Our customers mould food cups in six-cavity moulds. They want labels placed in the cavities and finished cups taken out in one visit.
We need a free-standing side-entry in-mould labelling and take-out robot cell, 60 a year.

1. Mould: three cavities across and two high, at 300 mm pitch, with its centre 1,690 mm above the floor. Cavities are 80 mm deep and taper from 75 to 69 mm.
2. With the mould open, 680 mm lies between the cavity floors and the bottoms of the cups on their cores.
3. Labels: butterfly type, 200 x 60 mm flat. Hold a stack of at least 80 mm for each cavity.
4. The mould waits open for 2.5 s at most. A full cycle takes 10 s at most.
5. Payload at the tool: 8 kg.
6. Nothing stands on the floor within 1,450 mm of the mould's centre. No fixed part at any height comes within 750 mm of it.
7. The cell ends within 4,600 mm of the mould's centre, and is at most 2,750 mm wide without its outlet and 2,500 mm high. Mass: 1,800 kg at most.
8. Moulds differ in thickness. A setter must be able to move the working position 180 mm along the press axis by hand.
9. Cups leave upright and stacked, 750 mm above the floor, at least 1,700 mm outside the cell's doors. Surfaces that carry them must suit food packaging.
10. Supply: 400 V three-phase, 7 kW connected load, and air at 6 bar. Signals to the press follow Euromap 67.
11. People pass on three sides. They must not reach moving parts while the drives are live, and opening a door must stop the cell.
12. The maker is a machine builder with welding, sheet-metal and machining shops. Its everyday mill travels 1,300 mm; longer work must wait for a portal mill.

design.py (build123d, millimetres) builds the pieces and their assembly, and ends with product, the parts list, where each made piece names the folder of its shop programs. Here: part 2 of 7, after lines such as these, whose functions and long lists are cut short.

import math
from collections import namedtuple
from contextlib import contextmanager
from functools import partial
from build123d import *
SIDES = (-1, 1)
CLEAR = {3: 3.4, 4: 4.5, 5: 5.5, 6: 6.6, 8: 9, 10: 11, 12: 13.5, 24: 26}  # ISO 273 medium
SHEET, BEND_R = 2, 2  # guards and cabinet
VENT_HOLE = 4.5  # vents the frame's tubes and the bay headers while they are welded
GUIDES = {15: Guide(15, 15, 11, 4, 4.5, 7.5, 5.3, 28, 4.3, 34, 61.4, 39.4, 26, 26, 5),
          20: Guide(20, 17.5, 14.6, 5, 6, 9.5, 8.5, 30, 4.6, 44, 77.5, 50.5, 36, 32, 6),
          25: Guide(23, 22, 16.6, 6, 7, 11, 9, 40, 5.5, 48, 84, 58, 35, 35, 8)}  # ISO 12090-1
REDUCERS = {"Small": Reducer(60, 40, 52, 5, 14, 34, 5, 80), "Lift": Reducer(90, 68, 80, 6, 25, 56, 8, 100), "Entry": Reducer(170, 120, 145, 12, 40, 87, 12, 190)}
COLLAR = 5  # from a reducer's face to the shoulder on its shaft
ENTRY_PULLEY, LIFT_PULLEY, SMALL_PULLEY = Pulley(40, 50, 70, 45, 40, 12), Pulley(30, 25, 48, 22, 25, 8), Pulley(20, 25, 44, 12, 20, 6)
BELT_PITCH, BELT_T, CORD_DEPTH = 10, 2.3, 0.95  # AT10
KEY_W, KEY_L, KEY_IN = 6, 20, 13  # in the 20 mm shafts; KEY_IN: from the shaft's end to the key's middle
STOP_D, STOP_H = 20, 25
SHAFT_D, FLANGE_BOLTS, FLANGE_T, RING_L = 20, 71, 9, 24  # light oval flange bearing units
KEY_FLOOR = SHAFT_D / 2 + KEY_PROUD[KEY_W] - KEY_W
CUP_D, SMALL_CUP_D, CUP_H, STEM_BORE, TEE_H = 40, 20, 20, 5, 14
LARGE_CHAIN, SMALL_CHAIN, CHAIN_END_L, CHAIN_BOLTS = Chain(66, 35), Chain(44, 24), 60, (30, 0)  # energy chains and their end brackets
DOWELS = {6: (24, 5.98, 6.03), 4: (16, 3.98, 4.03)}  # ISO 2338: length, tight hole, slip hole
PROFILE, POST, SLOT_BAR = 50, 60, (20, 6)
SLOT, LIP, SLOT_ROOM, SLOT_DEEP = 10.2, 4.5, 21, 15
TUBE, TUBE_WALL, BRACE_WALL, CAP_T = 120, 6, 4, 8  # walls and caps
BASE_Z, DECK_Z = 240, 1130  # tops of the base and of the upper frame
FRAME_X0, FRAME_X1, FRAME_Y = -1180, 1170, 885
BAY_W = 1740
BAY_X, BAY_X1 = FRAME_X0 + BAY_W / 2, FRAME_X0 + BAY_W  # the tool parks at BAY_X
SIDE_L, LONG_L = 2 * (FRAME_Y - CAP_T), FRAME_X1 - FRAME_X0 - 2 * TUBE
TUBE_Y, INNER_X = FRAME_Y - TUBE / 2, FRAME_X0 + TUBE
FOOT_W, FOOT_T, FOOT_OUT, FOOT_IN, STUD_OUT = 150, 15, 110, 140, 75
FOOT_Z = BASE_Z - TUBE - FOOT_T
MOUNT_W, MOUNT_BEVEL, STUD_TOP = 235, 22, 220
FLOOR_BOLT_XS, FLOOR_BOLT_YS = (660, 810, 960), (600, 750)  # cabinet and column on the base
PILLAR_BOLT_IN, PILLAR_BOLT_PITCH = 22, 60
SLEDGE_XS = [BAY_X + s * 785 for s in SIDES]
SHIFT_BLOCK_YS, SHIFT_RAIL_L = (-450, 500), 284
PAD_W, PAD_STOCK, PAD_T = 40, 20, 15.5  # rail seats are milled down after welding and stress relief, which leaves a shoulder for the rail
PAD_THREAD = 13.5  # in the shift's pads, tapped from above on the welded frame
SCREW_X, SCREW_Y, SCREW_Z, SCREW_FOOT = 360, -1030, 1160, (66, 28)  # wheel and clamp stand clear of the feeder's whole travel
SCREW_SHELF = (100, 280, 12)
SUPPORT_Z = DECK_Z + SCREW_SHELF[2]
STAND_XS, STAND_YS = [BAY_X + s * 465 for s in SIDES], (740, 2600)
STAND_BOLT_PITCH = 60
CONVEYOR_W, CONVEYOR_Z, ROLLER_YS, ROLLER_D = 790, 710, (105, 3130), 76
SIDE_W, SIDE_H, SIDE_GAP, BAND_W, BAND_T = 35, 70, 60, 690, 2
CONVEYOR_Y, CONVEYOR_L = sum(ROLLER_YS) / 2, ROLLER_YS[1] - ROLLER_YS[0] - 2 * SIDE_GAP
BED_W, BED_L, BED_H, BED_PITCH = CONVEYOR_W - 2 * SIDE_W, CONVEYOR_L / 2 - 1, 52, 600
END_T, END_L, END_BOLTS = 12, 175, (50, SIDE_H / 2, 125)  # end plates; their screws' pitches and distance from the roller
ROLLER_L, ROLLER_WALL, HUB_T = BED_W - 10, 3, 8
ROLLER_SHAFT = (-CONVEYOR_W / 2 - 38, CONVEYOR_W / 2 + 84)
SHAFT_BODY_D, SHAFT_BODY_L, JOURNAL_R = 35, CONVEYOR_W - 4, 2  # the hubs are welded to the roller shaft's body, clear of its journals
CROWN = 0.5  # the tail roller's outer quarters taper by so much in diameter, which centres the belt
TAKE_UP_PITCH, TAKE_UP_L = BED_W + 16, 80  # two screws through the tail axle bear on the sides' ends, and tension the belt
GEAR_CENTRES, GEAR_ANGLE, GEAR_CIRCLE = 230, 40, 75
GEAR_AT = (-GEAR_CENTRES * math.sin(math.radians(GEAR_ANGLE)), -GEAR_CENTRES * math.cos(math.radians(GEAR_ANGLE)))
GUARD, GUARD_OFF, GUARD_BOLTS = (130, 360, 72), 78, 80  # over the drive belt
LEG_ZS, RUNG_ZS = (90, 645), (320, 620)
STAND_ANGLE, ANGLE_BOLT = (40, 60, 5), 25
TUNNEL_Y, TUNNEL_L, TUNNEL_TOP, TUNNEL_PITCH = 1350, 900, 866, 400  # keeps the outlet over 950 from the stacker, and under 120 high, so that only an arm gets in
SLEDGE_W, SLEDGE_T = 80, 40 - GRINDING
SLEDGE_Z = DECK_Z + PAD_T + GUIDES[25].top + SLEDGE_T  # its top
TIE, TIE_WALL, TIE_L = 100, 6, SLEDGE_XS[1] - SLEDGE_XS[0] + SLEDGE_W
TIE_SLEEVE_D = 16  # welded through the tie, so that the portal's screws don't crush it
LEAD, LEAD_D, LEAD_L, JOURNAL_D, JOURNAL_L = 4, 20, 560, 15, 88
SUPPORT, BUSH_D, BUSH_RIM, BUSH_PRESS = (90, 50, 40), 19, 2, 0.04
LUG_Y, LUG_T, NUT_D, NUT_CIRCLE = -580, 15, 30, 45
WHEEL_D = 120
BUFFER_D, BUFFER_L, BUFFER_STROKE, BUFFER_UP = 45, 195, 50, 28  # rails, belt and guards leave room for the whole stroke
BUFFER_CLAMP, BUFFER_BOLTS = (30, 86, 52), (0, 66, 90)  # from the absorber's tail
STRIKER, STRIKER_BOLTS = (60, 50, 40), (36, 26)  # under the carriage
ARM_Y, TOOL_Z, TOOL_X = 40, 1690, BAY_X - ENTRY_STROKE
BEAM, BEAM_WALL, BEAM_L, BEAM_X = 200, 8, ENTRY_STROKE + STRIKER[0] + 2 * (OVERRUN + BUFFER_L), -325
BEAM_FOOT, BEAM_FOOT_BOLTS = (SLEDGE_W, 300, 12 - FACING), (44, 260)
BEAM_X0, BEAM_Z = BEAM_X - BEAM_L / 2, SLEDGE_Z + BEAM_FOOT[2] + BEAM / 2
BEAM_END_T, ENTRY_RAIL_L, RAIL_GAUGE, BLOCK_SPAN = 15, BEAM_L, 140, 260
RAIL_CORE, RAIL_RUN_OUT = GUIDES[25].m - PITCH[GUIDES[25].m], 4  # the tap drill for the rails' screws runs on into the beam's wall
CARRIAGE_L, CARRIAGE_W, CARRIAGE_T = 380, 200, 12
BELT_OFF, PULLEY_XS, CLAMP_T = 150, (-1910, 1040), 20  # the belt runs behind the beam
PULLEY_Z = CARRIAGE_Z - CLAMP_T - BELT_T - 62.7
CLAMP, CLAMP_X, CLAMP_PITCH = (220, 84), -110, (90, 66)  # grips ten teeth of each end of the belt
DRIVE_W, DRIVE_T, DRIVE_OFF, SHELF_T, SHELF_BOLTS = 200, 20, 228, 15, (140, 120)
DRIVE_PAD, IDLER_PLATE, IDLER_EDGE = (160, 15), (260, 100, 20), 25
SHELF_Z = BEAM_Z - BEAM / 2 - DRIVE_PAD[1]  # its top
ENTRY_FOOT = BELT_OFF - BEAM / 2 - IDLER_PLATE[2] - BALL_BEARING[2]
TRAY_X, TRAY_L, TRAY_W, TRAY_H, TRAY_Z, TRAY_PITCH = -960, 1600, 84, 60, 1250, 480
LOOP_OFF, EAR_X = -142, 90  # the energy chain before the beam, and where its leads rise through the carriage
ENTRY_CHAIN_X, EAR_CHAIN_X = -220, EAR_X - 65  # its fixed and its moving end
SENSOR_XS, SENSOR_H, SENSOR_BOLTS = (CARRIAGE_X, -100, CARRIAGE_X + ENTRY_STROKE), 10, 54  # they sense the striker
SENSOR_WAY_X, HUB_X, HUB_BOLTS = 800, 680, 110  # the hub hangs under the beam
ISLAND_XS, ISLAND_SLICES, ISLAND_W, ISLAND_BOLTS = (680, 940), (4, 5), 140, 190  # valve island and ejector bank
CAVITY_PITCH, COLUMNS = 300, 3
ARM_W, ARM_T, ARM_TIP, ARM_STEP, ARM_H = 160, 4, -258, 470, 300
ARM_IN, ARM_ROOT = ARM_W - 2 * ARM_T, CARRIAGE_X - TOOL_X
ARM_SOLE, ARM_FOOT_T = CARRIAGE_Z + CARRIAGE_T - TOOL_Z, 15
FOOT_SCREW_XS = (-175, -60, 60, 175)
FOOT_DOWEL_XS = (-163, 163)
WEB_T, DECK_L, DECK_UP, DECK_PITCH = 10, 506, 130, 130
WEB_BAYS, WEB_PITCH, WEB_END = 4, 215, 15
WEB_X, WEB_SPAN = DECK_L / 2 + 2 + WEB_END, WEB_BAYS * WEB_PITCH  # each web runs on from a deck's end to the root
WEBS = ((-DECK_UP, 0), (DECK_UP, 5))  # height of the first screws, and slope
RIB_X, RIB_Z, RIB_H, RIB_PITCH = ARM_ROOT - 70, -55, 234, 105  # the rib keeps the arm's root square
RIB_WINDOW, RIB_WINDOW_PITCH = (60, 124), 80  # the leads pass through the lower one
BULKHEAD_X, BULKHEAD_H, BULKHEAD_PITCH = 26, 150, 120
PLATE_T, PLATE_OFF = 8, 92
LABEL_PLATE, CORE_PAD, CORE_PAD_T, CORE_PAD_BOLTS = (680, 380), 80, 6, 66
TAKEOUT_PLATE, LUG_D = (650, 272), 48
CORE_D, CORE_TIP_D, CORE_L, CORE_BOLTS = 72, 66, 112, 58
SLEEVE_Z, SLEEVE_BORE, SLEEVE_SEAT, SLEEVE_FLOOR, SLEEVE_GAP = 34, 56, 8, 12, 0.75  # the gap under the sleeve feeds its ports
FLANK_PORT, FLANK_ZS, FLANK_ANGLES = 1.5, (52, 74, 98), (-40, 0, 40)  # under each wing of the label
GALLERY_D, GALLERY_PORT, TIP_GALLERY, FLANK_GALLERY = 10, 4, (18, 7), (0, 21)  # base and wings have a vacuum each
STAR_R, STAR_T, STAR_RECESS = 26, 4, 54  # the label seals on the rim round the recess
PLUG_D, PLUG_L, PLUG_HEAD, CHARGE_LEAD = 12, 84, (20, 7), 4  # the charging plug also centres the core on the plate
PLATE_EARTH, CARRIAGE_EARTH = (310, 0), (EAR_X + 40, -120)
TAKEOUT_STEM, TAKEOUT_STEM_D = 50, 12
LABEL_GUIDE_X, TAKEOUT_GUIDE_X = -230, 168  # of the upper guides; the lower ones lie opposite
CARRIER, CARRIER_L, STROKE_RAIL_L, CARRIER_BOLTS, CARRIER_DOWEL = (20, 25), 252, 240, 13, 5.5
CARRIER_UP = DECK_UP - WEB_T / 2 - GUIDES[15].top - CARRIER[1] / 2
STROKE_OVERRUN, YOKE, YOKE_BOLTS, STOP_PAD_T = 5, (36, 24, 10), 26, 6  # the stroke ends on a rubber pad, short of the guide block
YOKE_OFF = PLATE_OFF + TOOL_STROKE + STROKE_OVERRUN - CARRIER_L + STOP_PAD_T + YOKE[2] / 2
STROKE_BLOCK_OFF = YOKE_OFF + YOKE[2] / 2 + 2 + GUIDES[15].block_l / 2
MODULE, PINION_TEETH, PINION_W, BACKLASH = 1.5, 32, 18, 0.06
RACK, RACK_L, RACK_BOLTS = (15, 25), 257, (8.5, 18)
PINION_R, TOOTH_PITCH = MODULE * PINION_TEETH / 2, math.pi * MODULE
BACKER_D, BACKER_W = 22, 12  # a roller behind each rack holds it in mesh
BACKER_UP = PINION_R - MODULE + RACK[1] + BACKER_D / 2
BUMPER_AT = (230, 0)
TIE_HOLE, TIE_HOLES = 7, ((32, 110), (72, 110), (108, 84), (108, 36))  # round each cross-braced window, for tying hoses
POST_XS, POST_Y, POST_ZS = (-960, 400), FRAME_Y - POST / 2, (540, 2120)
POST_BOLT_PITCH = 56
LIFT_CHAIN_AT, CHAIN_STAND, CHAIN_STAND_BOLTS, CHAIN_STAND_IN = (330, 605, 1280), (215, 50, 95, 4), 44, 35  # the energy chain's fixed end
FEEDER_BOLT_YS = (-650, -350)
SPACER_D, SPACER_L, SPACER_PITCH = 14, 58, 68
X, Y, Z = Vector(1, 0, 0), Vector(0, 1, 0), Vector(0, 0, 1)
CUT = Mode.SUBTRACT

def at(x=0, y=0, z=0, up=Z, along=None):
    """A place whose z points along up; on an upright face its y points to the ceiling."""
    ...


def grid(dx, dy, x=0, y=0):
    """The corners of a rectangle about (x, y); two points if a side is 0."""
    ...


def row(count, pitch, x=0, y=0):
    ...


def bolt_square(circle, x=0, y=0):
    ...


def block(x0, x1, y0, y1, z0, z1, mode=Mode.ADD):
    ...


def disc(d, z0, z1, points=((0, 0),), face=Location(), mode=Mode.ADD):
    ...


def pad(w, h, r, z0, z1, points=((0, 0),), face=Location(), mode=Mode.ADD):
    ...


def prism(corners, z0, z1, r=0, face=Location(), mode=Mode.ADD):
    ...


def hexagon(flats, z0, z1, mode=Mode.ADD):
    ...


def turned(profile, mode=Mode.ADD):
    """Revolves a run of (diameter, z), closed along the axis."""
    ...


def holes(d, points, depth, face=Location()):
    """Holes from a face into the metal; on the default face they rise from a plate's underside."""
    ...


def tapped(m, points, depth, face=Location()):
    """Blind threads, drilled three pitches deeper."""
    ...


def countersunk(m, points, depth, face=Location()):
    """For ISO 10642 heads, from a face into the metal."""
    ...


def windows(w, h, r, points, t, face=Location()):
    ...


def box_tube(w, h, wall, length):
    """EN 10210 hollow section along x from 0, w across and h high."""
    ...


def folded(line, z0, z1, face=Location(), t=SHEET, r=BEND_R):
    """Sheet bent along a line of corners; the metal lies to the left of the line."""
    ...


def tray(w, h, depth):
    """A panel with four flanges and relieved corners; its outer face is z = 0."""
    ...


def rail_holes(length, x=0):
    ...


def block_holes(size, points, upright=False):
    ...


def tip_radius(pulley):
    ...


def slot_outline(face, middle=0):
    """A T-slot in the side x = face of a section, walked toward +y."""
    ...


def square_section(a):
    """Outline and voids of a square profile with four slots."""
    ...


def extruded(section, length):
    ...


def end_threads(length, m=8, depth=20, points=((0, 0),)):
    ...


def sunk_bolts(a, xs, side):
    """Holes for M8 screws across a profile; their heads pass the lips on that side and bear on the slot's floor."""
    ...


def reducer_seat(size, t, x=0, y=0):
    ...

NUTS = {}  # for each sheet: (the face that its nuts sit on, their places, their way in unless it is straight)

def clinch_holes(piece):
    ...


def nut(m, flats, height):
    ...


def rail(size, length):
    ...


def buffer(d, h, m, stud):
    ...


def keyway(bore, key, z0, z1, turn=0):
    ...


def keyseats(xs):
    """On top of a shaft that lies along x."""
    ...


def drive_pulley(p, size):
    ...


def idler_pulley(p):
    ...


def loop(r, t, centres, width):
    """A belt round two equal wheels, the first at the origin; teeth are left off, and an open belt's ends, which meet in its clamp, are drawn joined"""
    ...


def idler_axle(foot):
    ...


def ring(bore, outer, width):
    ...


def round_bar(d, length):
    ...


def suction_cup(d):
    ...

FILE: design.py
def vacuum_fitting(through):
    with BuildPart() as fitting:
        disc(6, -16, 0)
        hexagon(10, 0, TEE_H)
        disc(12, -16, 16 if through else 7, [(0, TEE_H)], at(up=X))
        disc(6.4, -16, 16 if through else 3, [(0, TEE_H)], at(up=X), CUT)
        disc(3, -16, TEE_H, mode=CUT)
    return fitting.part


make_white_cup, make_clear_cup = partial(suction_cup, CUP_D), partial(suction_cup, SMALL_CUP_D)
make_vacuum_tee, make_vacuum_elbow = partial(vacuum_fitting, True), partial(vacuum_fitting, False)


def make_hammer_nut():  # two corners are cut away so that it turns in; the other two butt against the slot's walls
    w, h = SLOT / 2 - 0.2, SLOT_ROOM / 2 - 0.2
    with BuildPart() as body:
        prism([(-w, h), (0, h), (w, h - 1.5), (w, -h), (0, -h), (-w, 1.5 - h)], -6, 0)
        disc(9.6, 0, 2.5)
        disc(6, -6, 2.5, mode=CUT)
    return body.part


def chain_end(c):
    """The end bracket of an energy chain, which leaves along x."""
    half = CHAIN_END_L / 2
    with BuildPart() as bracket:
        block(-half, half, -c.w / 2, c.w / 2, 0, c.h)
        block(-half, half, 4 - c.w / 2, c.w / 2 - 4, 3, c.h, CUT)
        holes(CLEAR[5], grid(*CHAIN_BOLTS), 3)
    return bracket.part


make_entry_chain, make_large_chain_end = [partial(chain_end, LARGE_CHAIN)] * 2
make_lift_chain, make_slide_chain, make_small_chain_end = [partial(chain_end, SMALL_CHAIN)] * 3


def dowel(d):
    length = DOWELS[d][0]
    with BuildPart() as pin:
        turned([(0.8 * d, 0), (d, 0.1 * d), (d, length - 0.1 * d), (0.8 * d, length)])
    return pin.part


make_dowel, make_small_dowel = [partial(dowel, d) for d in DOWELS]


def make_earth_screw():
    with BuildPart() as screw:
        turned([(5, -8), (5, 0), (10, 0), (10, 2), (8.5, 2), (8.5, 7)])
        hexagon(4, 4, 7, CUT)
        block(-3, 3, -18, -4, 0.5, 6.5)
    return screw.part


def slot_bar(length):
    block(-length / 2, length / 2, -SLOT_BAR[0] / 2, SLOT_BAR[0] / 2, 0, SLOT_BAR[1])


# ---- Frame
def frame_tube(length, wall=TUBE_WALL):
    box_tube(TUBE, TUBE, wall, length)
    holes(VENT_HOLE, [(length - 200, 0)], wall, at(z=-TUBE / 2))


def make_side_tube():
    with BuildPart() as tube:
        frame_tube(SIDE_L)
    return tube.part


def make_end_tube():
    with BuildPart() as tube:
        frame_tube(SIDE_L)
        holes(6, [p for y in FLOOR_BOLT_YS for p in grid(2 * y, 0, SIDE_L / 2)], TUBE / 2)
    return tube.part


def make_middle_tube():
    with BuildPart() as tube:
        frame_tube(LONG_L, BRACE_WALL)
    return tube.part


def make_front_tube():
    with BuildPart() as tube:
        frame_tube(LONG_L)
        holes(6, [(x - INNER_X, 0) for x in FLOOR_BOLT_XS], TUBE / 2)
    return tube.part


def make_rear_tube():
    with BuildPart() as tube:
        add(make_front_tube())
        holes(6, [p for x in STAND_XS for p in grid(0, STAND_BOLT_PITCH, x - INNER_X)], TUBE / 2, at(up=-Y))
    return tube.part


def make_cross_tube():
    with BuildPart() as tube:
        frame_tube(TUBE_Y - TUBE, BRACE_WALL)
    return tube.part


def make_upright():
    with BuildPart() as tube:
        frame_tube(DECK_Z - TUBE - BASE_Z)
    return tube.part


def make_deck_tube():
    with BuildPart() as tube:
        frame_tube(BAY_W - 2 * TUBE)
    return tube.part


def make_screw_shelf():  # about the screw's support
    w, length, t = SCREW_SHELF
    with BuildPart() as shelf:
        pad(w, length, 5, 0, t, [(0, (length - SUPPORT[1]) / 2)])
        holes(6, grid(*SCREW_FOOT), t)
    return shelf.part


def make_tube_cap():
    with BuildPart() as cap:
        pad(TUBE, TUBE, 2, 0, CAP_T)
    return cap.part


def make_deck_cap():
    with BuildPart() as cap:
        add(make_tube_cap())
        holes(8, grid(0, PILLAR_BOLT_PITCH, TUBE / 2 - PILLAR_BOLT_IN), CAP_T)
    return cap.part


def make_foot_plate():
    with BuildPart() as plate:
        pad(FOOT_W, FOOT_OUT + FOOT_IN, 2, 0, FOOT_T, [(0, (FOOT_IN - FOOT_OUT) / 2)])
        holes(CLEAR[24], [(0, -STUD_OUT)], FOOT_T)
    return plate.part


def make_gusset():
    with BuildPart() as gusset:
        prism([(0, 0), (FOOT_OUT, 0), (FOOT_OUT, 30), (25, TUBE), (0, TUBE)], 0, FOOT_T)
    return gusset.part


def seat_bar(length):
    block(-length / 2, length / 2, -PAD_W / 2, PAD_W / 2, 0, PAD_STOCK)
    block(-length / 2, length / 2, -PAD_W / 2, GUIDES[25].w / 2, PAD_T, PAD_STOCK, CUT)


PAD_BOLTS = {6: rail_holes(SHIFT_RAIL_L), 8: grid(SHIFT_RAIL_L + STOP_D, 0)}  # of the rail, and of the stop posts


def make_rail_pad():
    with BuildPart() as bar:
        seat_bar(SHIFT_RAIL_L + 50)
        for m, points in PAD_BOLTS.items():
            tapped(m, points, PAD_THREAD, at(z=PAD_T, up=-Z))
    return bar.part


def make_mount_pad():
    with BuildPart() as mount:
        prism([(x * c - y * s, x * s + y * c) for c, s in ((1, 0), (0, 1), (-1, 0), (0, -1)) for x, y in grid(0, MOUNT_W - 2 * MOUNT_BEVEL, MOUNT_W / 2)], 14, 52)
        chamfer(mount.edges().group_by(Axis.Z)[-1], 6)
        pad(MOUNT_W - 26, MOUNT_W - 26, 22, 0, 14)
        turned([(205, 52), (120, 62), (104, 62), (104, 68), (116, 68), (116, 84), (104, 84), (104, 88), (122, 88), (122, FOOT_Z - 4)])
        for z, start in ((74, 25), (91, 85)):  # spanner lugs of the lifting ring and the lock ring
            with Locations((0, 0, z)), PolarLocations(74, 3, start):
                Box(50, 22, 20)
    return mount.part


def make_mount_stud():
    with BuildPart() as stud:
        turned([(90, FOOT_Z - 4), (90, FOOT_Z), (24, FOOT_Z), (24, STUD_TOP - 14), (20, STUD_TOP - 12)])
        hexagon(16, STUD_TOP - 12, STUD_TOP)
    return stud.part


def make_mount_nut():
    return nut(24, 36, 21.5)


# ---- Conveyor
def side_section():
    w, h = SIDE_W / 2, SIDE_H / 2
    return ([(w, -h), *slot_outline(w, -h / 2), *slot_outline(w, h / 2), (w, h), (-w, h), (-w, -h)],
            [[(3 - w, s * 7), (-0.5, s * 7), (-0.5, s * (h - 3)), (3 - w, s * (h - 3))] for s in SIDES])


BED_BOLTS = [p for s in SIDES for p in row(3, BED_PITCH, s * CONVEYOR_L / 4)]
NUTS["Conveyor bed"] = [(at(y=s * (BED_W / 2 - SHEET), up=Y * -s), row(3, BED_PITCH)) for s in SIDES]


def make_conveyor_side():
    with BuildPart() as side:
        extruded(side_section(), CONVEYOR_L)
        countersunk(5, BED_BOLTS, SIDE_W, at(CONVEYOR_L / 2, SIDE_W / 2, up=-Y))
    return side.part


def make_conveyor_bed():
    top = ROLLER_D / 2
    with BuildPart() as bed:
        folded([(BED_W / 2, top - BED_H), (BED_W / 2, top), (-BED_W / 2, top), (-BED_W / 2, top - BED_H)], -BED_L / 2, BED_L / 2, at(up=X))
        clinch_holes("Conveyor bed")
    return bed.part


TUNNEL_BOLTS = row(3, TUNNEL_PITCH, y=SIDE_H / 4)


def make_outlet_tunnel():
    half, top = CONVEYOR_W / 2 + SHEET, TUNNEL_TOP - CONVEYOR_Z
    with BuildPart() as tunnel:
        folded([(half, 6), (half, top), (-half, top), (-half, 6)], -TUNNEL_L / 2, TUNNEL_L / 2, at(up=-Y))
        disc(CLEAR[6], -half, half, TUNNEL_BOLTS, at(up=X), CUT)
    return tunnel.part


def make_tail_plate():  # slides along the slots to tension and track the belt
    with BuildPart() as plate:
        pad(END_L + 40, SIDE_H + 6, 8, 0, END_T, [(END_L / 2 - 20, 0)])
        holes(CLEAR[6], grid(*END_BOLTS), END_T)
        holes(CLEAR[8], [(0, 0)], END_T)
    return plate.part


def head_plate_holes():
    holes(CLEAR[6], grid(*END_BOLTS), END_T)
    holes(SHAFT_D + 4, [(0, 0)], END_T)
    holes(8, grid(FLANGE_BOLTS, 0), END_T)


def make_head_plate():
    with BuildPart() as plate:
        pad(END_L + 50, SIDE_H + 6, 30, 0, END_T, [(END_L / 2 - 25, 0)])
        head_plate_holes()
    return plate.part


GUARD_PLACE = Pos(GEAR_AT[0] / 2, GEAR_AT[1] / 2) * Rot(0, 0, -GEAR_ANGLE)


def make_belt_guard():
    with BuildPart() as guard:
        tray(*GUARD)
        holes(CLEAR[6], grid(0, GUARD_BOLTS), -SHEET)
    return guard.part


def make_guard_spacer():
    return ring(SPACER_D / 2, SPACER_D, GUARD_OFF)


def make_gearmotor_plate():
    (x, y), h = GEAR_AT, SIDE_H / 2 + 3
    with BuildPart() as plate:
        prism([(END_L, h), (-50, h), (x - 55, y + 55), (x - 55, y - 55), (x + 55, y - 55), (70, -h), (END_L, -h)], 0, END_T, 12)
        head_plate_holes()
        holes(SHAFT_D + 12, [GEAR_AT], END_T)
        holes(6, grid(0, GUARD_BOLTS), END_T, GUARD_PLACE)
        holes(CLEAR[10], bolt_square(GEAR_CIRCLE, *GEAR_AT), END_T)  # wide for M6, to tension the belt
    return plate.part


def make_roller_tube():
    return ring(ROLLER_D - 2 * ROLLER_WALL, ROLLER_D, ROLLER_L)


def make_roller_hub():
    return ring(SHAFT_BODY_D + 0.2, ROLLER_D - 2 * ROLLER_WALL - 0.2, HUB_T)


ROLLER_KEY = ROLLER_SHAFT[1] - ROLLER_SHAFT[0] - KEY_IN
ROLLER_SHOULDERS = [s * SHAFT_BODY_L / 2 - ROLLER_SHAFT[0] for s in SIDES]


def make_roller_shaft():
    with BuildPart() as shaft:
        round_bar(SHAFT_D, ROLLER_KEY + KEY_IN)
        disc(SHAFT_BODY_D, *ROLLER_SHOULDERS, face=at(up=X))
        fillet(shaft.edges().filter_by(GeomType.CIRCLE).group_by(SortBy.RADIUS)[0].sort_by(Axis.X)[1:3], JOURNAL_R)
        keyseats([ROLLER_KEY])
    return shaft.part


def make_tail_roller():
    with BuildPart() as roller:
        turned([(ROLLER_D - CROWN, -ROLLER_L / 2), (ROLLER_D, -ROLLER_L / 4), (ROLLER_D, ROLLER_L / 4), (ROLLER_D - CROWN, ROLLER_L / 2)])
        disc(ROLLER_D - 2 * ROLLER_WALL, 20 - ROLLER_L / 2, ROLLER_L / 2 - 20, mode=CUT)
        disc(SHAFT_D + 0.1, -ROLLER_L / 2, ROLLER_L / 2, mode=CUT)
    return roller.part


def make_tail_axle():
    with BuildPart() as axle:
        disc(SHAFT_D, -CONVEYOR_W / 2, CONVEYOR_W / 2)
        for s in SIDES:
            disc(26, s * (ROLLER_L / 2 + 0.1), s * (ROLLER_L / 2 + 2))
            holes(8, [(0, 0)], -s * 20, at(z=s * CONVEYOR_W / 2))
        disc(8, -SHAFT_D, SHAFT_D, grid(0, TAKE_UP_PITCH), at(up=X), CUT)
    return axle.part


def make_conveyor_belt():
    return loop(ROLLER_D / 2, BAND_T, ROLLER_YS[1] - ROLLER_YS[0], BAND_W)


def make_conveyor_drive_belt():
    return loop(tip_radius(SMALL_PULLEY), BELT_T, GEAR_CENTRES, SMALL_PULLEY.belt)


def make_gearmotor():
    worm = at(0, 40, -40, -X)
    with BuildPart() as motor:
        pad(100, 122, 12, -80, 0, [(0, 11)])
        disc(70, 50, 75, face=worm)
        disc(126, 75, 200, face=worm)
        disc(144, 200, 268, face=worm)  # fan cover
        block(-170, -100, -50, 0, -75, -5)  # terminal box
        holes(SHAFT_D + 0.1, [(0, 0)], -72)
        disc(64.2, -50.1, -29.9, mode=CUT)
        holes(6, bolt_square(GEAR_CIRCLE), -14)
    return motor.part


def make_gearmotor_shaft():
    with BuildPart() as shaft:
        disc(SHAFT_D, -70, 84)
        disc(64, -50, -30)
        block(0, KEY_FLOOR + KEY_W, -KEY_W / 2, KEY_W / 2, 50, 81)  # DIN 6885 key, sold fitted
    return shaft.part


def make_stand_leg():
    with BuildPart() as leg:
        extruded(square_section(PROFILE), LEG_ZS[1] - LEG_ZS[0])
        tapped(12, [(0, 0)], 35, at(up=X))
        sunk_bolts(PROFILE, [z - LEG_ZS[0] for z in RUNG_ZS], Z)
        holes(CLEAR[6], grid(STAND_BOLT_PITCH, 0, BASE_Z - TUBE / 2 - LEG_ZS[0]), PROFILE, at(y=PROFILE / 2, up=-Y))
    return leg.part


def make_stand_rung():
    length = STAND_XS[1] - STAND_XS[0] - PROFILE
    with BuildPart() as rung:
        extruded(square_section(PROFILE), length)
        end_threads(length)
    return rung.part


def make_stand_foot():
    with BuildPart() as foot:
        turned([(80, 0), (86, 4), (86, 12), (60, 22), (20, 26), (20, 38), (12, 38), (12, LEG_ZS[0] + 28)])
    return foot.part


def make_stand_angle():
    w, h, t = STAND_ANGLE
    with BuildPart() as angle:
        prism([(0, 0), (w, 0), (w, t), (t, t), (t, h), (0, h)], -20, 20, face=at(up=X))
        holes(CLEAR[6], [(0, ANGLE_BOLT)], t)
        holes(CLEAR[6], [(0, CONVEYOR_Z - SIDE_H / 4 - LEG_ZS[1])], t, at(up=Y))
    return angle.part


# ---- Sledge and frame shift
def make_shift_rail():
    return rail(25, SHIFT_RAIL_L)


SLEDGE_BLOCK_BOLTS, SLEDGE_SINK = block_holes(25, [(y, 0) for y in SHIFT_BLOCK_YS]), 1.5


def make_sledge_bar():
    with BuildPart() as bar:
        block(-FRAME_Y, FRAME_Y + TIE, -SLEDGE_W / 2, SLEDGE_W / 2, -SLEDGE_T, 0)
        with Locations(*SLEDGE_BLOCK_BOLTS):
            CounterSinkHole(CLEAR[6] / 2, 6.75 + SLEDGE_SINK, SLEDGE_T, 90)
        tapped(6, grid(0, CHAIN_STAND_BOLTS, LIFT_CHAIN_AT[1] - CHAIN_STAND_IN), 15, at(up=-Z))
        tapped(12, grid(*BEAM_FOOT_BOLTS[::-1], ARM_Y), 24, at(up=-Z))
        tapped(8, [(y, 0) for y in FEEDER_BOLT_YS], 20, at(up=-Z))
    return bar.part


def make_sledge_tie():
    with BuildPart() as tube:
        box_tube(TIE, TIE, TIE_WALL, TIE_L)
        holes(TIE_SLEEVE_D + 0.25, [p for x in POST_XS for p in grid(0, POST_BOLT_PITCH, x - BAY_X + TIE_L / 2)], TIE, at(y=TIE / 2, up=-Y))
    return tube.part


def make_tie_sleeve():
    return ring(CLEAR[8], TIE_SLEEVE_D, TIE)


def make_nut_lug():
    reach, top = SLEDGE_XS[1] - SLEDGE_W / 2 - SCREW_X, SLEDGE_Z - SCREW_Z - 4
    with BuildPart() as lug:
        prism([(-34, -28), (34, -28), (reach, top - 34), (reach, top), (10, top), (-34, 28)], 0, LUG_T, 3)
        holes(NUT_D + 1, [(0, 0)], LUG_T)
        holes(6, bolt_square(NUT_CIRCLE), LUG_T)
    return lug.part


def make_screw_support():
    w, d, h = SUPPORT
    with BuildPart() as support:
        block(-w / 2, w / 2, -d / 2, d / 2, 0, h)
        holes(BUSH_D, [(0, SCREW_Z - SUPPORT_Z)], d, at(y=d / 2, up=-Y))
        holes(CLEAR[6], grid(*SCREW_FOOT), h)
        holes(8, [(0, 0)], SCREW_Z - SUPPORT_Z - h, at(z=h))
    return support.part


def make_flanged_bush():
    with BuildPart() as bush:
        turned([(BUSH_D - 1, -16), (BUSH_D + BUSH_PRESS, -15), (BUSH_D + BUSH_PRESS, 0), (26, 0), (26, BUSH_RIM)])
        disc(JOURNAL_D, -16, BUSH_RIM, mode=CUT)
    return bush.part


def make_lead_screw():
    with BuildPart() as screw:
        turned([(JOURNAL_D - 1, -JOURNAL_L), (JOURNAL_D - 0.04, 0.5 - JOURNAL_L), (JOURNAL_D - 0.04, 0), (LEAD_D, 0), (LEAD_D, LEAD_L - 2), (LEAD_D - 4, LEAD_L)])
    return screw.part


def make_lead_nut():
    with BuildPart() as body:
        turned([(NUT_D, -30), (NUT_D, 0), (58, 0), (58, 10)])
        disc(LEAD_D + 0.1, -30, 10, mode=CUT)
        holes(CLEAR[6], bolt_square(NUT_CIRCLE), 10)
    return body.part


def make_handwheel():
    with BuildPart() as wheel:
        turned([(35, 0), (35, 24), (WHEEL_D - 16, 40), (WHEEL_D - 16, 46), (35, 34)])
        with Locations((0, 0, 44)):
            Torus(WHEEL_D / 2 - 8, 8)
        disc(13, 46, 110, [(0, 8 - WHEEL_D / 2)])
        holes(JOURNAL_D, [(0, 0)], 40)
        holes(6, [(0, 12)], 18, at(up=X))
    return wheel.part


def make_clamp_lever():
    with BuildPart() as lever:
        turned([(6.5, 0), (8, 0.8), (8, 25), (18, 25), (18, 48), (14, 52)])
        prism([(0, 36), (63, 50), (63, 58), (0, 48)], -5, 5, face=at(up=-Y))
    return lever.part


# ---- Entry beam and its drive
TRAY_BOLTS = row(4, TRAY_PITCH, y=TRAY_H - 15)
ENTRY_RAIL_BOLTS = [(x, s * RAIL_GAUGE / 2) for s in SIDES for x, _ in rail_holes(ENTRY_RAIL_L, BEAM_L / 2)]


def make_entry_beam():
    # The weldment is straightened to 1 mm and stress-relieved at 600 C; then the portal mill faces both feet in one plane.
    # Standing on this datum, it gets both seats, their shoulders and the rails' threads in one clamping, from one zero
    with BuildPart() as beam:
        box_tube(BEAM, BEAM, BEAM_WALL, BEAM_L)
        level, front = at(-BEAM_X0), at(-BEAM_X0, 0, -BEAM_Z, -Y)
        holes(5, [p for x in SENSOR_XS for p in grid(0, SENSOR_BOLTS, x)], BEAM / 2, level)
        holes(5, grid(HUB_BOLTS, 0, HUB_X), -BEAM / 2, level)
        holes(8, [(end, y) for x, y in grid(*BUFFER_BOLTS) for end in (x, BEAM_L - x)], BEAM / 2)
        holes(RAIL_CORE, ENTRY_RAIL_BOLTS, -RAIL_RUN_OUT, at(z=BEAM / 2))
        disc(16, -BEAM / 2, BEAM / 2, [(SENSOR_WAY_X, 0)], level, CUT)  # way for the sensor leads; it vents the beam in the furnace
        holes(6, TRAY_BOLTS, BEAM / 2, front * Pos(TRAY_X, TRAY_Z))
        holes(5, [p for x in ISLAND_XS for p in grid(ISLAND_BOLTS, 0, x, BEAM_Z)], BEAM / 2, front)
    return beam.part


def make_grommet():
    with BuildPart() as grommet:
        turned([(15, -BEAM_WALL - 3), (17.4, -BEAM_WALL), (16, -BEAM_WALL), (16, 0), (22, 0), (22, 2), (11, 5), (10, 14)])
        disc(7, -BEAM_WALL - 3, 14, mode=CUT)
    return grommet.part


def make_drive_pad():
    with BuildPart() as plate:
        pad(DRIVE_W - 10, DRIVE_PAD[0], 8, 0, DRIVE_PAD[1])
        holes(12, grid(*SHELF_BOLTS), DRIVE_PAD[1])
    return plate.part


def make_entry_idler_plate():  # seen from behind
    length, h, t = IDLER_PLATE
    with BuildPart() as plate:
        pad(length, h, 10, 0, t, [(IDLER_EDGE - length / 2, IDLER_EDGE - h / 2)])
        holes(12, [(0, 0)], t)
    return plate.part


SEAT_FACES = [[0, 0, PAD_T], [0, GUIDES[25].w / 2, (PAD_T + PAD_STOCK) / 2]]  # the middles of seat and shoulder


def make_rail_seat():  # one bar for each rail, stitch-welded on both sides from the middle outward: MAG fillet 6, 40 in 120
    with BuildPart() as seat:
        seat_bar(ENTRY_RAIL_L)
        holes(6, rail_holes(ENTRY_RAIL_L), PAD_T)
    return seat.part


def make_beam_foot():
    w, d, t = BEAM_FOOT
    with BuildPart() as foot:
        pad(w, d, 5, 0, t)
        holes(CLEAR[12], grid(*BEAM_FOOT_BOLTS), t)
    return foot.part


def make_beam_end():  # its tongue rises between the rails and takes the shock absorber's thrust
    h, w, top = BEAM / 2, BUFFER_CLAMP[1] / 2, BEAM / 2 + BUFFER_CLAMP[2]
    with BuildPart() as end:
        prism([(-h, -h), (h, -h), (h, h), (w, h), (w, top), (-w, top), (-w, h), (-h, h)], 0, BEAM_END_T, 6)
    return end.part

def make_entry_buffer():  # along x from its tail; the rod is drawn out and in one with the body
    (length, w, h), axis = BUFFER_CLAMP, at(z=BUFFER_UP, up=X)
    with BuildPart() as absorber:
        disc(BUFFER_D, 0, BUFFER_L - BUFFER_STROKE - 20, face=axis)
        disc(14, 0, BUFFER_L, face=axis)
        disc(32, BUFFER_L - 20, BUFFER_L, face=axis)
        pad(length, w, 2, 0, h, [(BUFFER_BOLTS[2], 0)])
        with Locations(*[(x, y, h) for x, y in grid(*BUFFER_BOLTS)]):
            CounterBoreHole(CLEAR[8] / 2, 7, 10, h)
    return absorber.part


def make_striker():
    length, w, h = STRIKER
    with BuildPart() as striker:
        block(-length / 2, length / 2, -w / 2, w / 2, -h, 0)
        tapped(8, grid(*STRIKER_BOLTS), 21, at(up=-Z))
    return striker.part


def make_entry_rail():
    return rail(25, ENTRY_RAIL_L)


def make_drive_shelf():  # a jack screw pushes it along its slots to tension the belt
    front, rear = 10 - BEAM / 2, DRIVE_OFF + FOOT_OUT
    with BuildPart() as shelf:
        pad(DRIVE_W, rear - front, 2, 0, SHELF_T, [(0, (front + rear) / 2)])
        windows(30, CLEAR[12], 6.7, grid(*SHELF_BOLTS), SHELF_T)
    return shelf.part


def make_drive_plate():
    low, w = SHELF_Z - PULLEY_Z, DRIVE_W / 2
    with BuildPart() as plate:
        prism([(-w, low), (w, low), (w, 50), (55, 90), (-55, 90), (-w, 50)], 0, DRIVE_T)
        reducer_seat("Entry", DRIVE_T)
    return plate.part


def make_entry_pulley():
    return drive_pulley(ENTRY_PULLEY, "Entry")


def make_entry_idler():
    return idler_pulley(ENTRY_PULLEY)


def make_entry_axle():
    return idler_axle(ENTRY_FOOT)


def make_entry_belt():
    return loop(tip_radius(ENTRY_PULLEY), BELT_T, PULLEY_XS[1] - PULLEY_XS[0], ENTRY_PULLEY.belt)


CLAMP_BOLTS = [p for s in SIDES for p in row(3, CLAMP_PITCH[0], y=s * CLAMP_PITCH[1] / 2)]


def make_belt_spacer():
    with BuildPart() as spacer:
        pad(*CLAMP, 5, 0, CLAMP_T)
        holes(CLEAR[6], CLAMP_BOLTS, CLAMP_T)
    return spacer.part


def clamp_plate(size, bolts, m, t):
    with BuildPart() as plate:
        pad(*size, 2, -t, 0)
        windows(5.5, size[1] - 30, 1, row(int(size[0] / BELT_PITCH) - 1, BELT_PITCH), -2.5)
        holes(m, bolts, -t)
    return plate.part


def make_entry_belt_clamp():
    return clamp_plate(CLAMP, CLAMP_BOLTS, 6, 12)


ARM_FOOT_BOLTS, ARM_DOWELS = grid(320, 50), grid(200, 0)
NUTS["Cable tray"] = [(at(up=-Z), grid(*CHAIN_BOLTS, ENTRY_CHAIN_X - TRAY_X, TRAY_W / 2))]
CARRIAGE_BLOCK_BOLTS = block_holes(25, grid(BLOCK_SPAN, RAIL_GAUGE))


def make_carriage():
    with BuildPart() as plate:
        pad(CARRIAGE_L, CARRIAGE_W, 8, 0, CARRIAGE_T)
        pad(CLAMP[0], CLAMP[1] + 40, 8, 0, CARRIAGE_T, [(CLAMP_X, BELT_OFF - 20)])
        pad(160, 120, 8, 0, CARRIAGE_T, [(EAR_X - 25, LOOP_OFF + 20)])
        windows(36, 56, 8, [(EAR_X, LOOP_OFF)], CARRIAGE_T)
        holes(CLEAR[8], grid(*STRIKER_BOLTS), CARRIAGE_T)
        holes(5, grid(*CHAIN_BOLTS, EAR_CHAIN_X, LOOP_OFF) + [CARRIAGE_EARTH], CARRIAGE_T)
        holes(CLEAR[6], CARRIAGE_BLOCK_BOLTS + [(CLAMP_X + x, BELT_OFF + y) for x, y in CLAMP_BOLTS], CARRIAGE_T)
        holes(8, ARM_FOOT_BOLTS, CARRIAGE_T)
        holes(DOWELS[6][1], ARM_DOWELS, CARRIAGE_T)
    return plate.part


def make_cable_tray():
    with BuildPart() as trough:
        folded([(-TRAY_W, TRAY_H / 2), (-TRAY_W, 0), (0, 0), (0, TRAY_H)], -TRAY_L / 2, TRAY_L / 2, at(up=X))
        holes(CLEAR[6], TRAY_BOLTS, SHEET, at(up=-Y))
        clinch_holes("Cable tray")
    return trough.part


def appliance(w, h, depth, bolts):
    """The case of a bought device, on two lugs."""
    pad(w, h, 3, 0, depth)
    pad(bolts[0] + 14, bolts[1] + 14, 3, 0, 3)
    holes(CLEAR[5], grid(*bolts), 3)


def make_proximity_switch():
    with BuildPart() as switch:
        appliance(40, 40, SENSOR_H, (0, SENSOR_BOLTS))
    return switch.part


def make_sensor_hub():
    with BuildPart() as hub:
        appliance(96, 76, 30, (HUB_BOLTS, 0))
        disc(12, 30, 36, row(3, 26, y=18) + row(3, 26, y=-18))
    return hub.part


def manifold(slices):
    with BuildPart() as bank:
        appliance(ISLAND_BOLTS - 20, 110, 32, (ISLAND_BOLTS, 0))
        pad(ISLAND_W / slices - 2, 96, 2, 32, 70, row(slices, ISLAND_W / slices))
    return bank.part


def make_valve_island():
    return manifold(ISLAND_SLICES[0])


def make_ejector_bank():
    return manifold(ISLAND_SLICES[1])


# ---- Arm
CAVITIES = [p for s in SIDES for p in row(COLUMNS, CAVITY_PITCH, y=s * CAVITY_PITCH / 2)]
CORE_SEATS = [Pos(x, z) * Rot(0, 0, 180 * (z < 0)) for x, z in CAVITIES]  # the galleries lie away from the arm
DECK_SCREW_XS = [x for x, _ in row(3, DECK_PITCH) + grid(2 * LABEL_GUIDE_X, 0)]
RIB_SCREW_XS = [x for x, _ in row(3, RIB_PITCH)]
SIDE_SCREWS = ([(x, s * DECK_UP) for s in SIDES for x in DECK_SCREW_XS]
               + [(WEB_X + x * math.cos(math.radians(slope)), z - x * math.sin(math.radians(slope))) for z, slope in WEBS for x, _ in row(WEB_BAYS + 1, WEB_PITCH, WEB_SPAN / 2)]
               + grid(0, BULKHEAD_PITCH, BULKHEAD_X - WEB_T / 2) + [(RIB_X, RIB_Z + x) for x in RIB_SCREW_XS])
ROOT_SCREWS = [(ARM_ROOT + x, ARM_SOLE + ARM_FOOT_T / 2) for x in FOOT_SCREW_XS]
ROOT_DOWELS = [(ARM_ROOT + x, ARM_SOLE + ARM_FOOT_T / 2) for x in FOOT_DOWEL_XS]


def make_arm_side():
    h, neck, heel, toe = ARM_H / 2, ARM_H / 2 - 12, ARM_ROOT + CARRIAGE_L / 2, ARM_ROOT - CARRIAGE_L / 2
    with BuildPart() as side:
        prism([(ARM_TIP, -neck), (ARM_STEP, -neck), (ARM_STEP, -h), (toe - 35, -h), (toe, ARM_SOLE), (heel, ARM_SOLE), (heel, ARM_SOLE + 25),
               (ARM_ROOT - 85, 85), (960, 85), (560, h), (ARM_STEP, h), (ARM_STEP, neck), (ARM_TIP, neck)], 0, ARM_T, 5)
        for x, _ in row(COLUMNS, CAVITY_PITCH, 132):  # cross-braced windows
            for turn in range(0, 360, 90):
                prism([(8, 0), (44, -36), (44, 36)], 0, ARM_T, 4, Pos(x, 0) * Rot(0, 0, turn), CUT)
            holes(TIE_HOLE, [p for pitch in TIE_HOLES for p in grid(*pitch, x)], ARM_T)
        windows(84, 22, 10, [p for x in (-80, 80, 300, 394, 540) for p in grid(0, 210, x)], ARM_T)
        windows(34, 50, 3, grid(2 * LABEL_GUIDE_X, 2 * CARRIER_UP + 14) + grid(2 * TAKEOUT_GUIDE_X, 2 * CARRIER_UP + 14), ARM_T)  # for the guides
        windows(RACK[0] + 7, RACK[1] + 14, 3, grid(0, 2 * (PINION_R + RACK[1] / 2)), ARM_T)  # for the racks
        windows(20, 80, 6, [(-70, 0), (290, 0), (360, 0)], ARM_T)
        windows(84, 84, 10, [(540, 0)], ARM_T)
        for k, (x, _) in enumerate(row(5, 105, 890)):  # lattice
            s = SIDES[k % 2]
            prism([(x - 82, -28 + s * 75), (x + 82, -28 + s * 75), (x, -28 - s * 75)], 0, ARM_T, 10, mode=CUT)
        prism([(ARM_ROOT - 40, -145), (ARM_ROOT + 135, -145), (ARM_ROOT - 40, 10)], 0, ARM_T, 14, mode=CUT)  # way in for the leads
        holes(CLEAR[5], SIDE_SCREWS, ARM_T)
        holes(CLEAR[6], ROOT_SCREWS, ARM_T)
        holes(DOWELS[6][2], ROOT_DOWELS, ARM_T)
        holes(4, [BUMPER_AT], ARM_T)
    return side.part


def edge_threads(m, xs, t):
    for s in SIDES:
        tapped(m, [(x, t / 2) for x in xs], 2.5 * m + 1, at(y=s * ARM_IN / 2, up=Y * -s))


def make_arm_foot():
    with BuildPart() as foot:
        block(-CARRIAGE_L / 2, CARRIAGE_L / 2, -ARM_IN / 2, ARM_IN / 2, 0, ARM_FOOT_T)
        windows(160, 100, 15, [(0, 0)], ARM_FOOT_T)
        holes(12.5, [p for p in CARRIAGE_BLOCK_BOLTS if abs(p[1]) < RAIL_GAUGE / 2], ARM_FOOT_T)
        holes(CLEAR[8], ARM_FOOT_BOLTS, ARM_FOOT_T)
        holes(DOWELS[6][2], ARM_DOWELS, ARM_FOOT_T)
        for s in SIDES:
            holes(DOWELS[6][1], [(x, ARM_FOOT_T / 2) for x in FOOT_DOWEL_XS], DOWELS[6][0], at(y=s * ARM_IN / 2, up=Y * -s))
        edge_threads(6, FOOT_SCREW_XS, ARM_FOOT_T)
    return foot.part


def make_arm_web():
    end, half = WEB_SPAN / 2 + WEB_END, WEB_PITCH / 2 - 10
    with BuildPart() as web:
        block(-end, end, -ARM_IN / 2, ARM_IN / 2, 0, WEB_T)
        for x, _ in row(WEB_BAYS, WEB_PITCH):
            for s in SIDES:
                prism([(x - s * half, -s * 66), (x + s * (half - 13), -s * 66), (x - s * half, s * 58)], 0, WEB_T, 6, mode=CUT)
        edge_threads(5, [x for x, _ in row(WEB_BAYS + 1, WEB_PITCH)], WEB_T)
    return web.part


def make_root_rib():
    with BuildPart() as rib:
        block(-RIB_H / 2, RIB_H / 2, -ARM_IN / 2, ARM_IN / 2, 0, WEB_T)
        windows(*RIB_WINDOW, 10, grid(RIB_WINDOW_PITCH, 0), WEB_T)
        edge_threads(5, RIB_SCREW_XS, WEB_T)
    return rib.part


DECK_BLOCKS = [(LABEL_GUIDE_X, -STROKE_BLOCK_OFF), (TAKEOUT_GUIDE_X, STROKE_BLOCK_OFF)]
DECK_YOKES = [(LABEL_GUIDE_X, -YOKE_OFF), (TAKEOUT_GUIDE_X, YOKE_OFF)]
YOKE_SCREWS = [p for yoke in DECK_YOKES for p in grid(YOKE_BOLTS, 0, *yoke)]


def make_guide_deck():
    with BuildPart() as deck:
        block(-DECK_L / 2, DECK_L / 2, -ARM_IN / 2, ARM_IN / 2, 0, WEB_T)
        windows(108, 128, 10, grid(DECK_PITCH, 0), WEB_T)
        windows(76, 54, 10, [(-181, 37), (181, -37)], WEB_T)
        holes(CLEAR[4], block_holes(15, DECK_BLOCKS) + YOKE_SCREWS, WEB_T)
        edge_threads(5, DECK_SCREW_XS, WEB_T)
    return deck.part


def make_bulkhead():
    with BuildPart() as plate:
        block(-BULKHEAD_H / 2, BULKHEAD_H / 2, -ARM_IN / 2, ARM_IN / 2, 0, WEB_T)
        reducer_seat("Small", WEB_T)
        holes(CLEAR[6], grid(0, 110), WEB_T)
        holes(10, grid(2 * BACKER_UP, 0), WEB_T)
        edge_threads(5, [x for x, _ in grid(BULKHEAD_PITCH, 0)], WEB_T)
    return plate.part


def make_bumper():
    return buffer(15, PLATE_OFF - ARM_W / 2, 4, 6)


# ---- Tool stroke
def tooth_flank(steps=5):
    """(radius, half the tooth's angle) from root to tip."""
    pressure = math.radians(20)
    base, root, tip = PINION_R * math.cos(pressure), PINION_R - 1.25 * MODULE, PINION_R + MODULE
    involute = lambda a: math.tan(a) - a
    half = (TOOTH_PITCH / 2 - BACKLASH) / (2 * PINION_R) + involute(pressure)
    return [(root, half)] + [(r, half - involute(math.acos(base / r))) for r in [base + (tip - base) * k / steps for k in range(steps + 1)]]


PINION_L = REDUCERS["Small"].shaft_l - COLLAR + 1
PINION_BLANK = [(23, 0), (24, 0.5), (24, PINION_L - PINION_W), (2 * (PINION_R + MODULE), PINION_L - PINION_W), (2 * (PINION_R + MODULE), PINION_L)]


def make_pinion():
    r, flank = REDUCERS["Small"], tooth_flank()
    tooth = [(radius, -a) for radius, a in flank] + flank[::-1]
    with BuildPart() as pinion:
        turned(PINION_BLANK[:3])
        prism([(radius * math.cos(a + k * math.tau / PINION_TEETH), radius * math.sin(a + k * math.tau / PINION_TEETH)) for k in range(PINION_TEETH) for radius, a in tooth],
              PINION_L - PINION_W, PINION_L)
        holes(r.shaft, [(0, 0)], PINION_L)
        keyway(r.shaft, r.key, 0, PINION_L)
    return pinion.part


RACK_GAPS = [PLATE_OFF + k * TOOTH_PITCH for k in range(-4, 36)]  # the teeth run out at the free end


def make_rack():
    """Along x from its plate; the pitch line is z = 0 and the teeth point up."""
    slope, half = math.tan(math.radians(20)), TOOTH_PITCH / 4 + BACKLASH / 2
    with BuildPart() as rack:
        block(0, RACK_L, -RACK[0] / 2, RACK[0] / 2, MODULE - RACK[1], MODULE)
        with BuildSketch(Plane.XZ), Locations(*[(x, 0) for x in RACK_GAPS]):
            Polygon(*[(s * (half + z * slope), z) for s, z in ((-1, -1.25 * MODULE), (1, -1.25 * MODULE), (1, MODULE), (-1, MODULE))], align=None)
        extrude(amount=RACK[0], both=True, mode=CUT)
        tapped(4, [(0, -z) for z in RACK_BOLTS], 10, at(up=X))
    return rack.part


def make_backer_stud():
    reach = BULKHEAD_X - WEB_T
    low, high = reach - BACKER_W / 2 - 0.1, reach + BACKER_W / 2 + 0.1
    with BuildPart() as stud:
        turned([(9, -WEB_T - 11), (10, -WEB_T - 10.5), (10, 0), (17, 0), (17, low), (13, low), (13, high), (17, high), (17, high + 1)])
        hexagon(5, high - 4, high + 1, CUT)
    return stud.part


def make_backer_ring():
    return ring(13.1, BACKER_D, BACKER_W)


def make_rail_carrier():
    w, h = CARRIER
    with BuildPart() as bar:
        block(0, CARRIER_L, -w / 2, w / 2, -h / 2, h / 2)
        end_threads(CARRIER_L, 5, 10, grid(0, CARRIER_BOLTS))
        holes(DOWELS[4][1], [(CARRIER_DOWEL, 0)], DOWELS[4][0] - PLATE_T + 3, at(up=X))
        tapped(4, rail_holes(STROKE_RAIL_L, CARRIER_L - STROKE_RAIL_L / 2), 12, at(z=h / 2, up=-Z))
    return bar.part


def make_stroke_rail():
    return rail(15, STROKE_RAIL_L)


def make_stroke_stop():
    with BuildPart() as plate:
        pad(30, 44, 3, 0, ARM_T, [(0, 8)])
        holes(CLEAR[5], grid(0, CARRIER_BOLTS), ARM_T)
    return plate.part


def yoke(t):
    """Hangs from the deck, astride the rail."""
    w, h, _ = YOKE
    gap, crown = GUIDES[15].w / 2 + 1, GUIDES[15].top - GUIDES[15].h - 1
    prism([(-w / 2, 0), (-w / 2, -h), (-gap, -h), (-gap, -crown), (gap, -crown), (gap, -h), (w / 2, -h), (w / 2, 0)], 0, t, 1)


def make_stop_yoke():
    with BuildPart() as body:
        yoke(YOKE[2])
        tapped(4, grid(YOKE_BOLTS, 0, 0, YOKE[2] / 2), 12, at(up=-Y))
    return body.part


def make_stop_pad():
    with BuildPart() as body:
        yoke(STOP_PAD_T)
    return body.part


# ---- Tool plates, seen from the front
def carrier_bolts(guide_x):
    return [p for s in SIDES for p in grid(0, CARRIER_BOLTS, s * guide_x, s * CARRIER_UP)]


def rack_bolts(s):
    return [(0, s * (PINION_R + z)) for z in RACK_BOLTS]


def stroke_holes(guide_x, s):
    """Screws and dowels for a plate's own guides and rack, and a window for the other plate's rack."""
    holes(CLEAR[5], carrier_bolts(guide_x), PLATE_T)
    holes(DOWELS[4][2], [(k * (guide_x - s * CARRIER_DOWEL), k * CARRIER_UP) for k in SIDES], PLATE_T)
    holes(5, [PLATE_EARTH], PLATE_T)
    holes(CLEAR[4], rack_bolts(s), PLATE_T)
    windows(RACK[0] + 6, RACK[1] + 10, 3, [(0, -s * (PINION_R - MODULE + RACK[1] / 2))], PLATE_T)


def make_label_plate():
    (w, h), rows = LABEL_PLATE, CAVITY_PITCH
    with BuildPart() as plate:
        pad(w, h, 3, 0, PLATE_T)
        windows(24, rows - CORE_PAD, 5, grid(w, 0), PLATE_T)
        windows(44, 84, 5, grid(546, 116), PLATE_T)
        windows(82, 136, 5, grid(2 * TAKEOUT_GUIDE_X, 168), PLATE_T)
        for sx, sy in grid(2, 2):
            prism([(sx * x, sy * y) for x, y in ((25, 16), (102, 16), (102, 152), (52, 152), (52, 105), (25, 78))], 0, PLATE_T, 5, mode=CUT)
        stroke_holes(LABEL_GUIDE_X, 1)
        for seat in CORE_SEATS:
            holes(PLUG_D, [(0, 0)], PLATE_T, seat)
            holes(6, [TIP_GALLERY, FLANK_GALLERY], PLATE_T, seat)
            holes(4, grid(CORE_PAD_BOLTS, CORE_PAD_BOLTS), PLATE_T, seat)
    return plate.part


def make_takeout_plate():
    with BuildPart() as plate:
        pad(*TAKEOUT_PLATE, 3, 0, PLATE_T)
        pad(LUG_D, CAVITY_PITCH + LUG_D, LUG_D / 2 - 2, 0, PLATE_T, row(COLUMNS, CAVITY_PITCH))
        windows(124, 102, 6, grid(175, 134), PLATE_T)
        windows(88, 102, 6, grid(2 * LABEL_GUIDE_X, 134), PLATE_T)
        stroke_holes(TAKEOUT_GUIDE_X, -1)
        holes(CLEAR[6], CAVITIES, PLATE_T)
    return plate.part


CORE_GROOVE = (CORE_L - 24, CORE_L - 20, CORE_TIP_D - 4)
CORE_END, CORE_WAIST = CORE_L - SLEEVE_FLOOR, SLEEVE_BORE - 2 * SLEEVE_GAP
CORE_PROFILE = [(CORE_D, CORE_PAD_T), (CORE_D, SLEEVE_Z), (SLEEVE_BORE - 0.1, SLEEVE_Z), (SLEEVE_BORE - 0.1, SLEEVE_Z + SLEEVE_SEAT), (CORE_WAIST, SLEEVE_Z + SLEEVE_SEAT + 2), (CORE_WAIST, CORE_END)]
SLEEVE_PROFILE = [(CORE_D, SLEEVE_Z), (CORE_TIP_D, CORE_L - 28), (CORE_TIP_D, CORE_L - 3), (CORE_TIP_D - 6, CORE_L)]


def make_core_pad():
    with BuildPart() as plate:
        pad(CORE_PAD, CORE_PAD, 3, 0, CORE_PAD_T)
        holes(CLEAR[4], grid(CORE_PAD_BOLTS, CORE_PAD_BOLTS), CORE_PAD_T)
        holes(PLUG_D + 0.5, [(0, 0)], CORE_PAD_T)
        holes(CLEAR[6], [TIP_GALLERY, FLANK_GALLERY], CORE_PAD_T)  # a film of flange sealant shuts both faces
        countersunk(5, grid(CORE_BOLTS, 0), CORE_PAD_T)
    return plate.part


def make_dummy_core():
    """The insulating body under the sleeve."""
    with BuildPart() as core:
        turned(CORE_PROFILE)
        holes(PLUG_D, [(0, 0)], PLUG_L + 2)
        holes(CLEAR[4], [(0, 0)], CORE_END)
        holes(GALLERY_D, [TIP_GALLERY], CORE_END)
        holes(GALLERY_D, [FLANK_GALLERY], FLANK_ZS[0] + GALLERY_PORT)
        disc(GALLERY_PORT, FLANK_GALLERY[1], CORE_D / 2, [(0, FLANK_ZS[0])], at(up=Y), CUT)
        tapped(5, grid(CORE_BOLTS, 0), 12, at(z=CORE_PAD_T))
    return core.part


def make_core_sleeve():
    """It conducts a little, and so spreads the star's charge over the whole label."""
    z0, z1, floor = CORE_GROOVE
    with BuildPart() as sleeve:
        turned(SLEEVE_PROFILE[:2] + [(CORE_TIP_D, z0), (floor, z0), (floor, z1), (CORE_TIP_D, z1)] + SLEEVE_PROFILE[2:])
        holes(SLEEVE_BORE, [(0, 0)], CORE_END)
        holes(STAR_RECESS, [(0, 0)], -STAR_T, at(z=CORE_L))
        holes(CLEAR[4], [(0, 0)], CORE_L)
        holes(GALLERY_PORT, [(TIP_GALLERY[0], TIP_GALLERY[1] - 2)], CORE_L)  # between two arms of the star
        for turn in [side + angle for side in (0, 180) for angle in FLANK_ANGLES]:
            holes(FLANK_PORT, [(0, z) for z in FLANK_ZS], CORE_D / 2, Rot(0, 0, turn) * at(up=X))
    return sleeve.part


def make_star_electrode():
    arm = [(12, 0), (STAR_R, 36), (STAR_R, 54)]
    with BuildPart() as star:
        prism([(r * math.cos(math.radians(a + turn)), r * math.sin(math.radians(a + turn))) for turn in range(0, 360, 90) for r, a in arm], 0, STAR_T, 2)
        countersunk(4, [(0, 0)], STAR_T, at(z=STAR_T, up=-Z))
    return star.part


def make_black_electrode():
    return make_star_electrode()


def make_charge_plug():  # z = 0 is the plate's face
    d, h = PLUG_HEAD
    with BuildPart() as plug:
        turned([(d, -PLATE_T - h), (d, -PLATE_T), (PLUG_D - 0.03, -PLATE_T), (PLUG_D - 0.03, PLUG_L - 1), (PLUG_D - 2, PLUG_L)])
        holes(4, [(0, 0)], -10, at(z=PLUG_L))
    return plug.part


def make_takeout_stem():
    with BuildPart() as tube:
        disc(TAKEOUT_STEM_D, 0, TAKEOUT_STEM)
        holes(STEM_BORE, [(0, 0)], TAKEOUT_STEM)
        holes(6, [(0, 0)], 10)
        holes(6, [(0, 0)], -10, at(z=TAKEOUT_STEM))
    return tube.part


# ---- Stacker
POST_BOLT_ZS = [SLEDGE_Z + TIE / 2 + s * POST_BOLT_PITCH / 2 for s in SIDES]
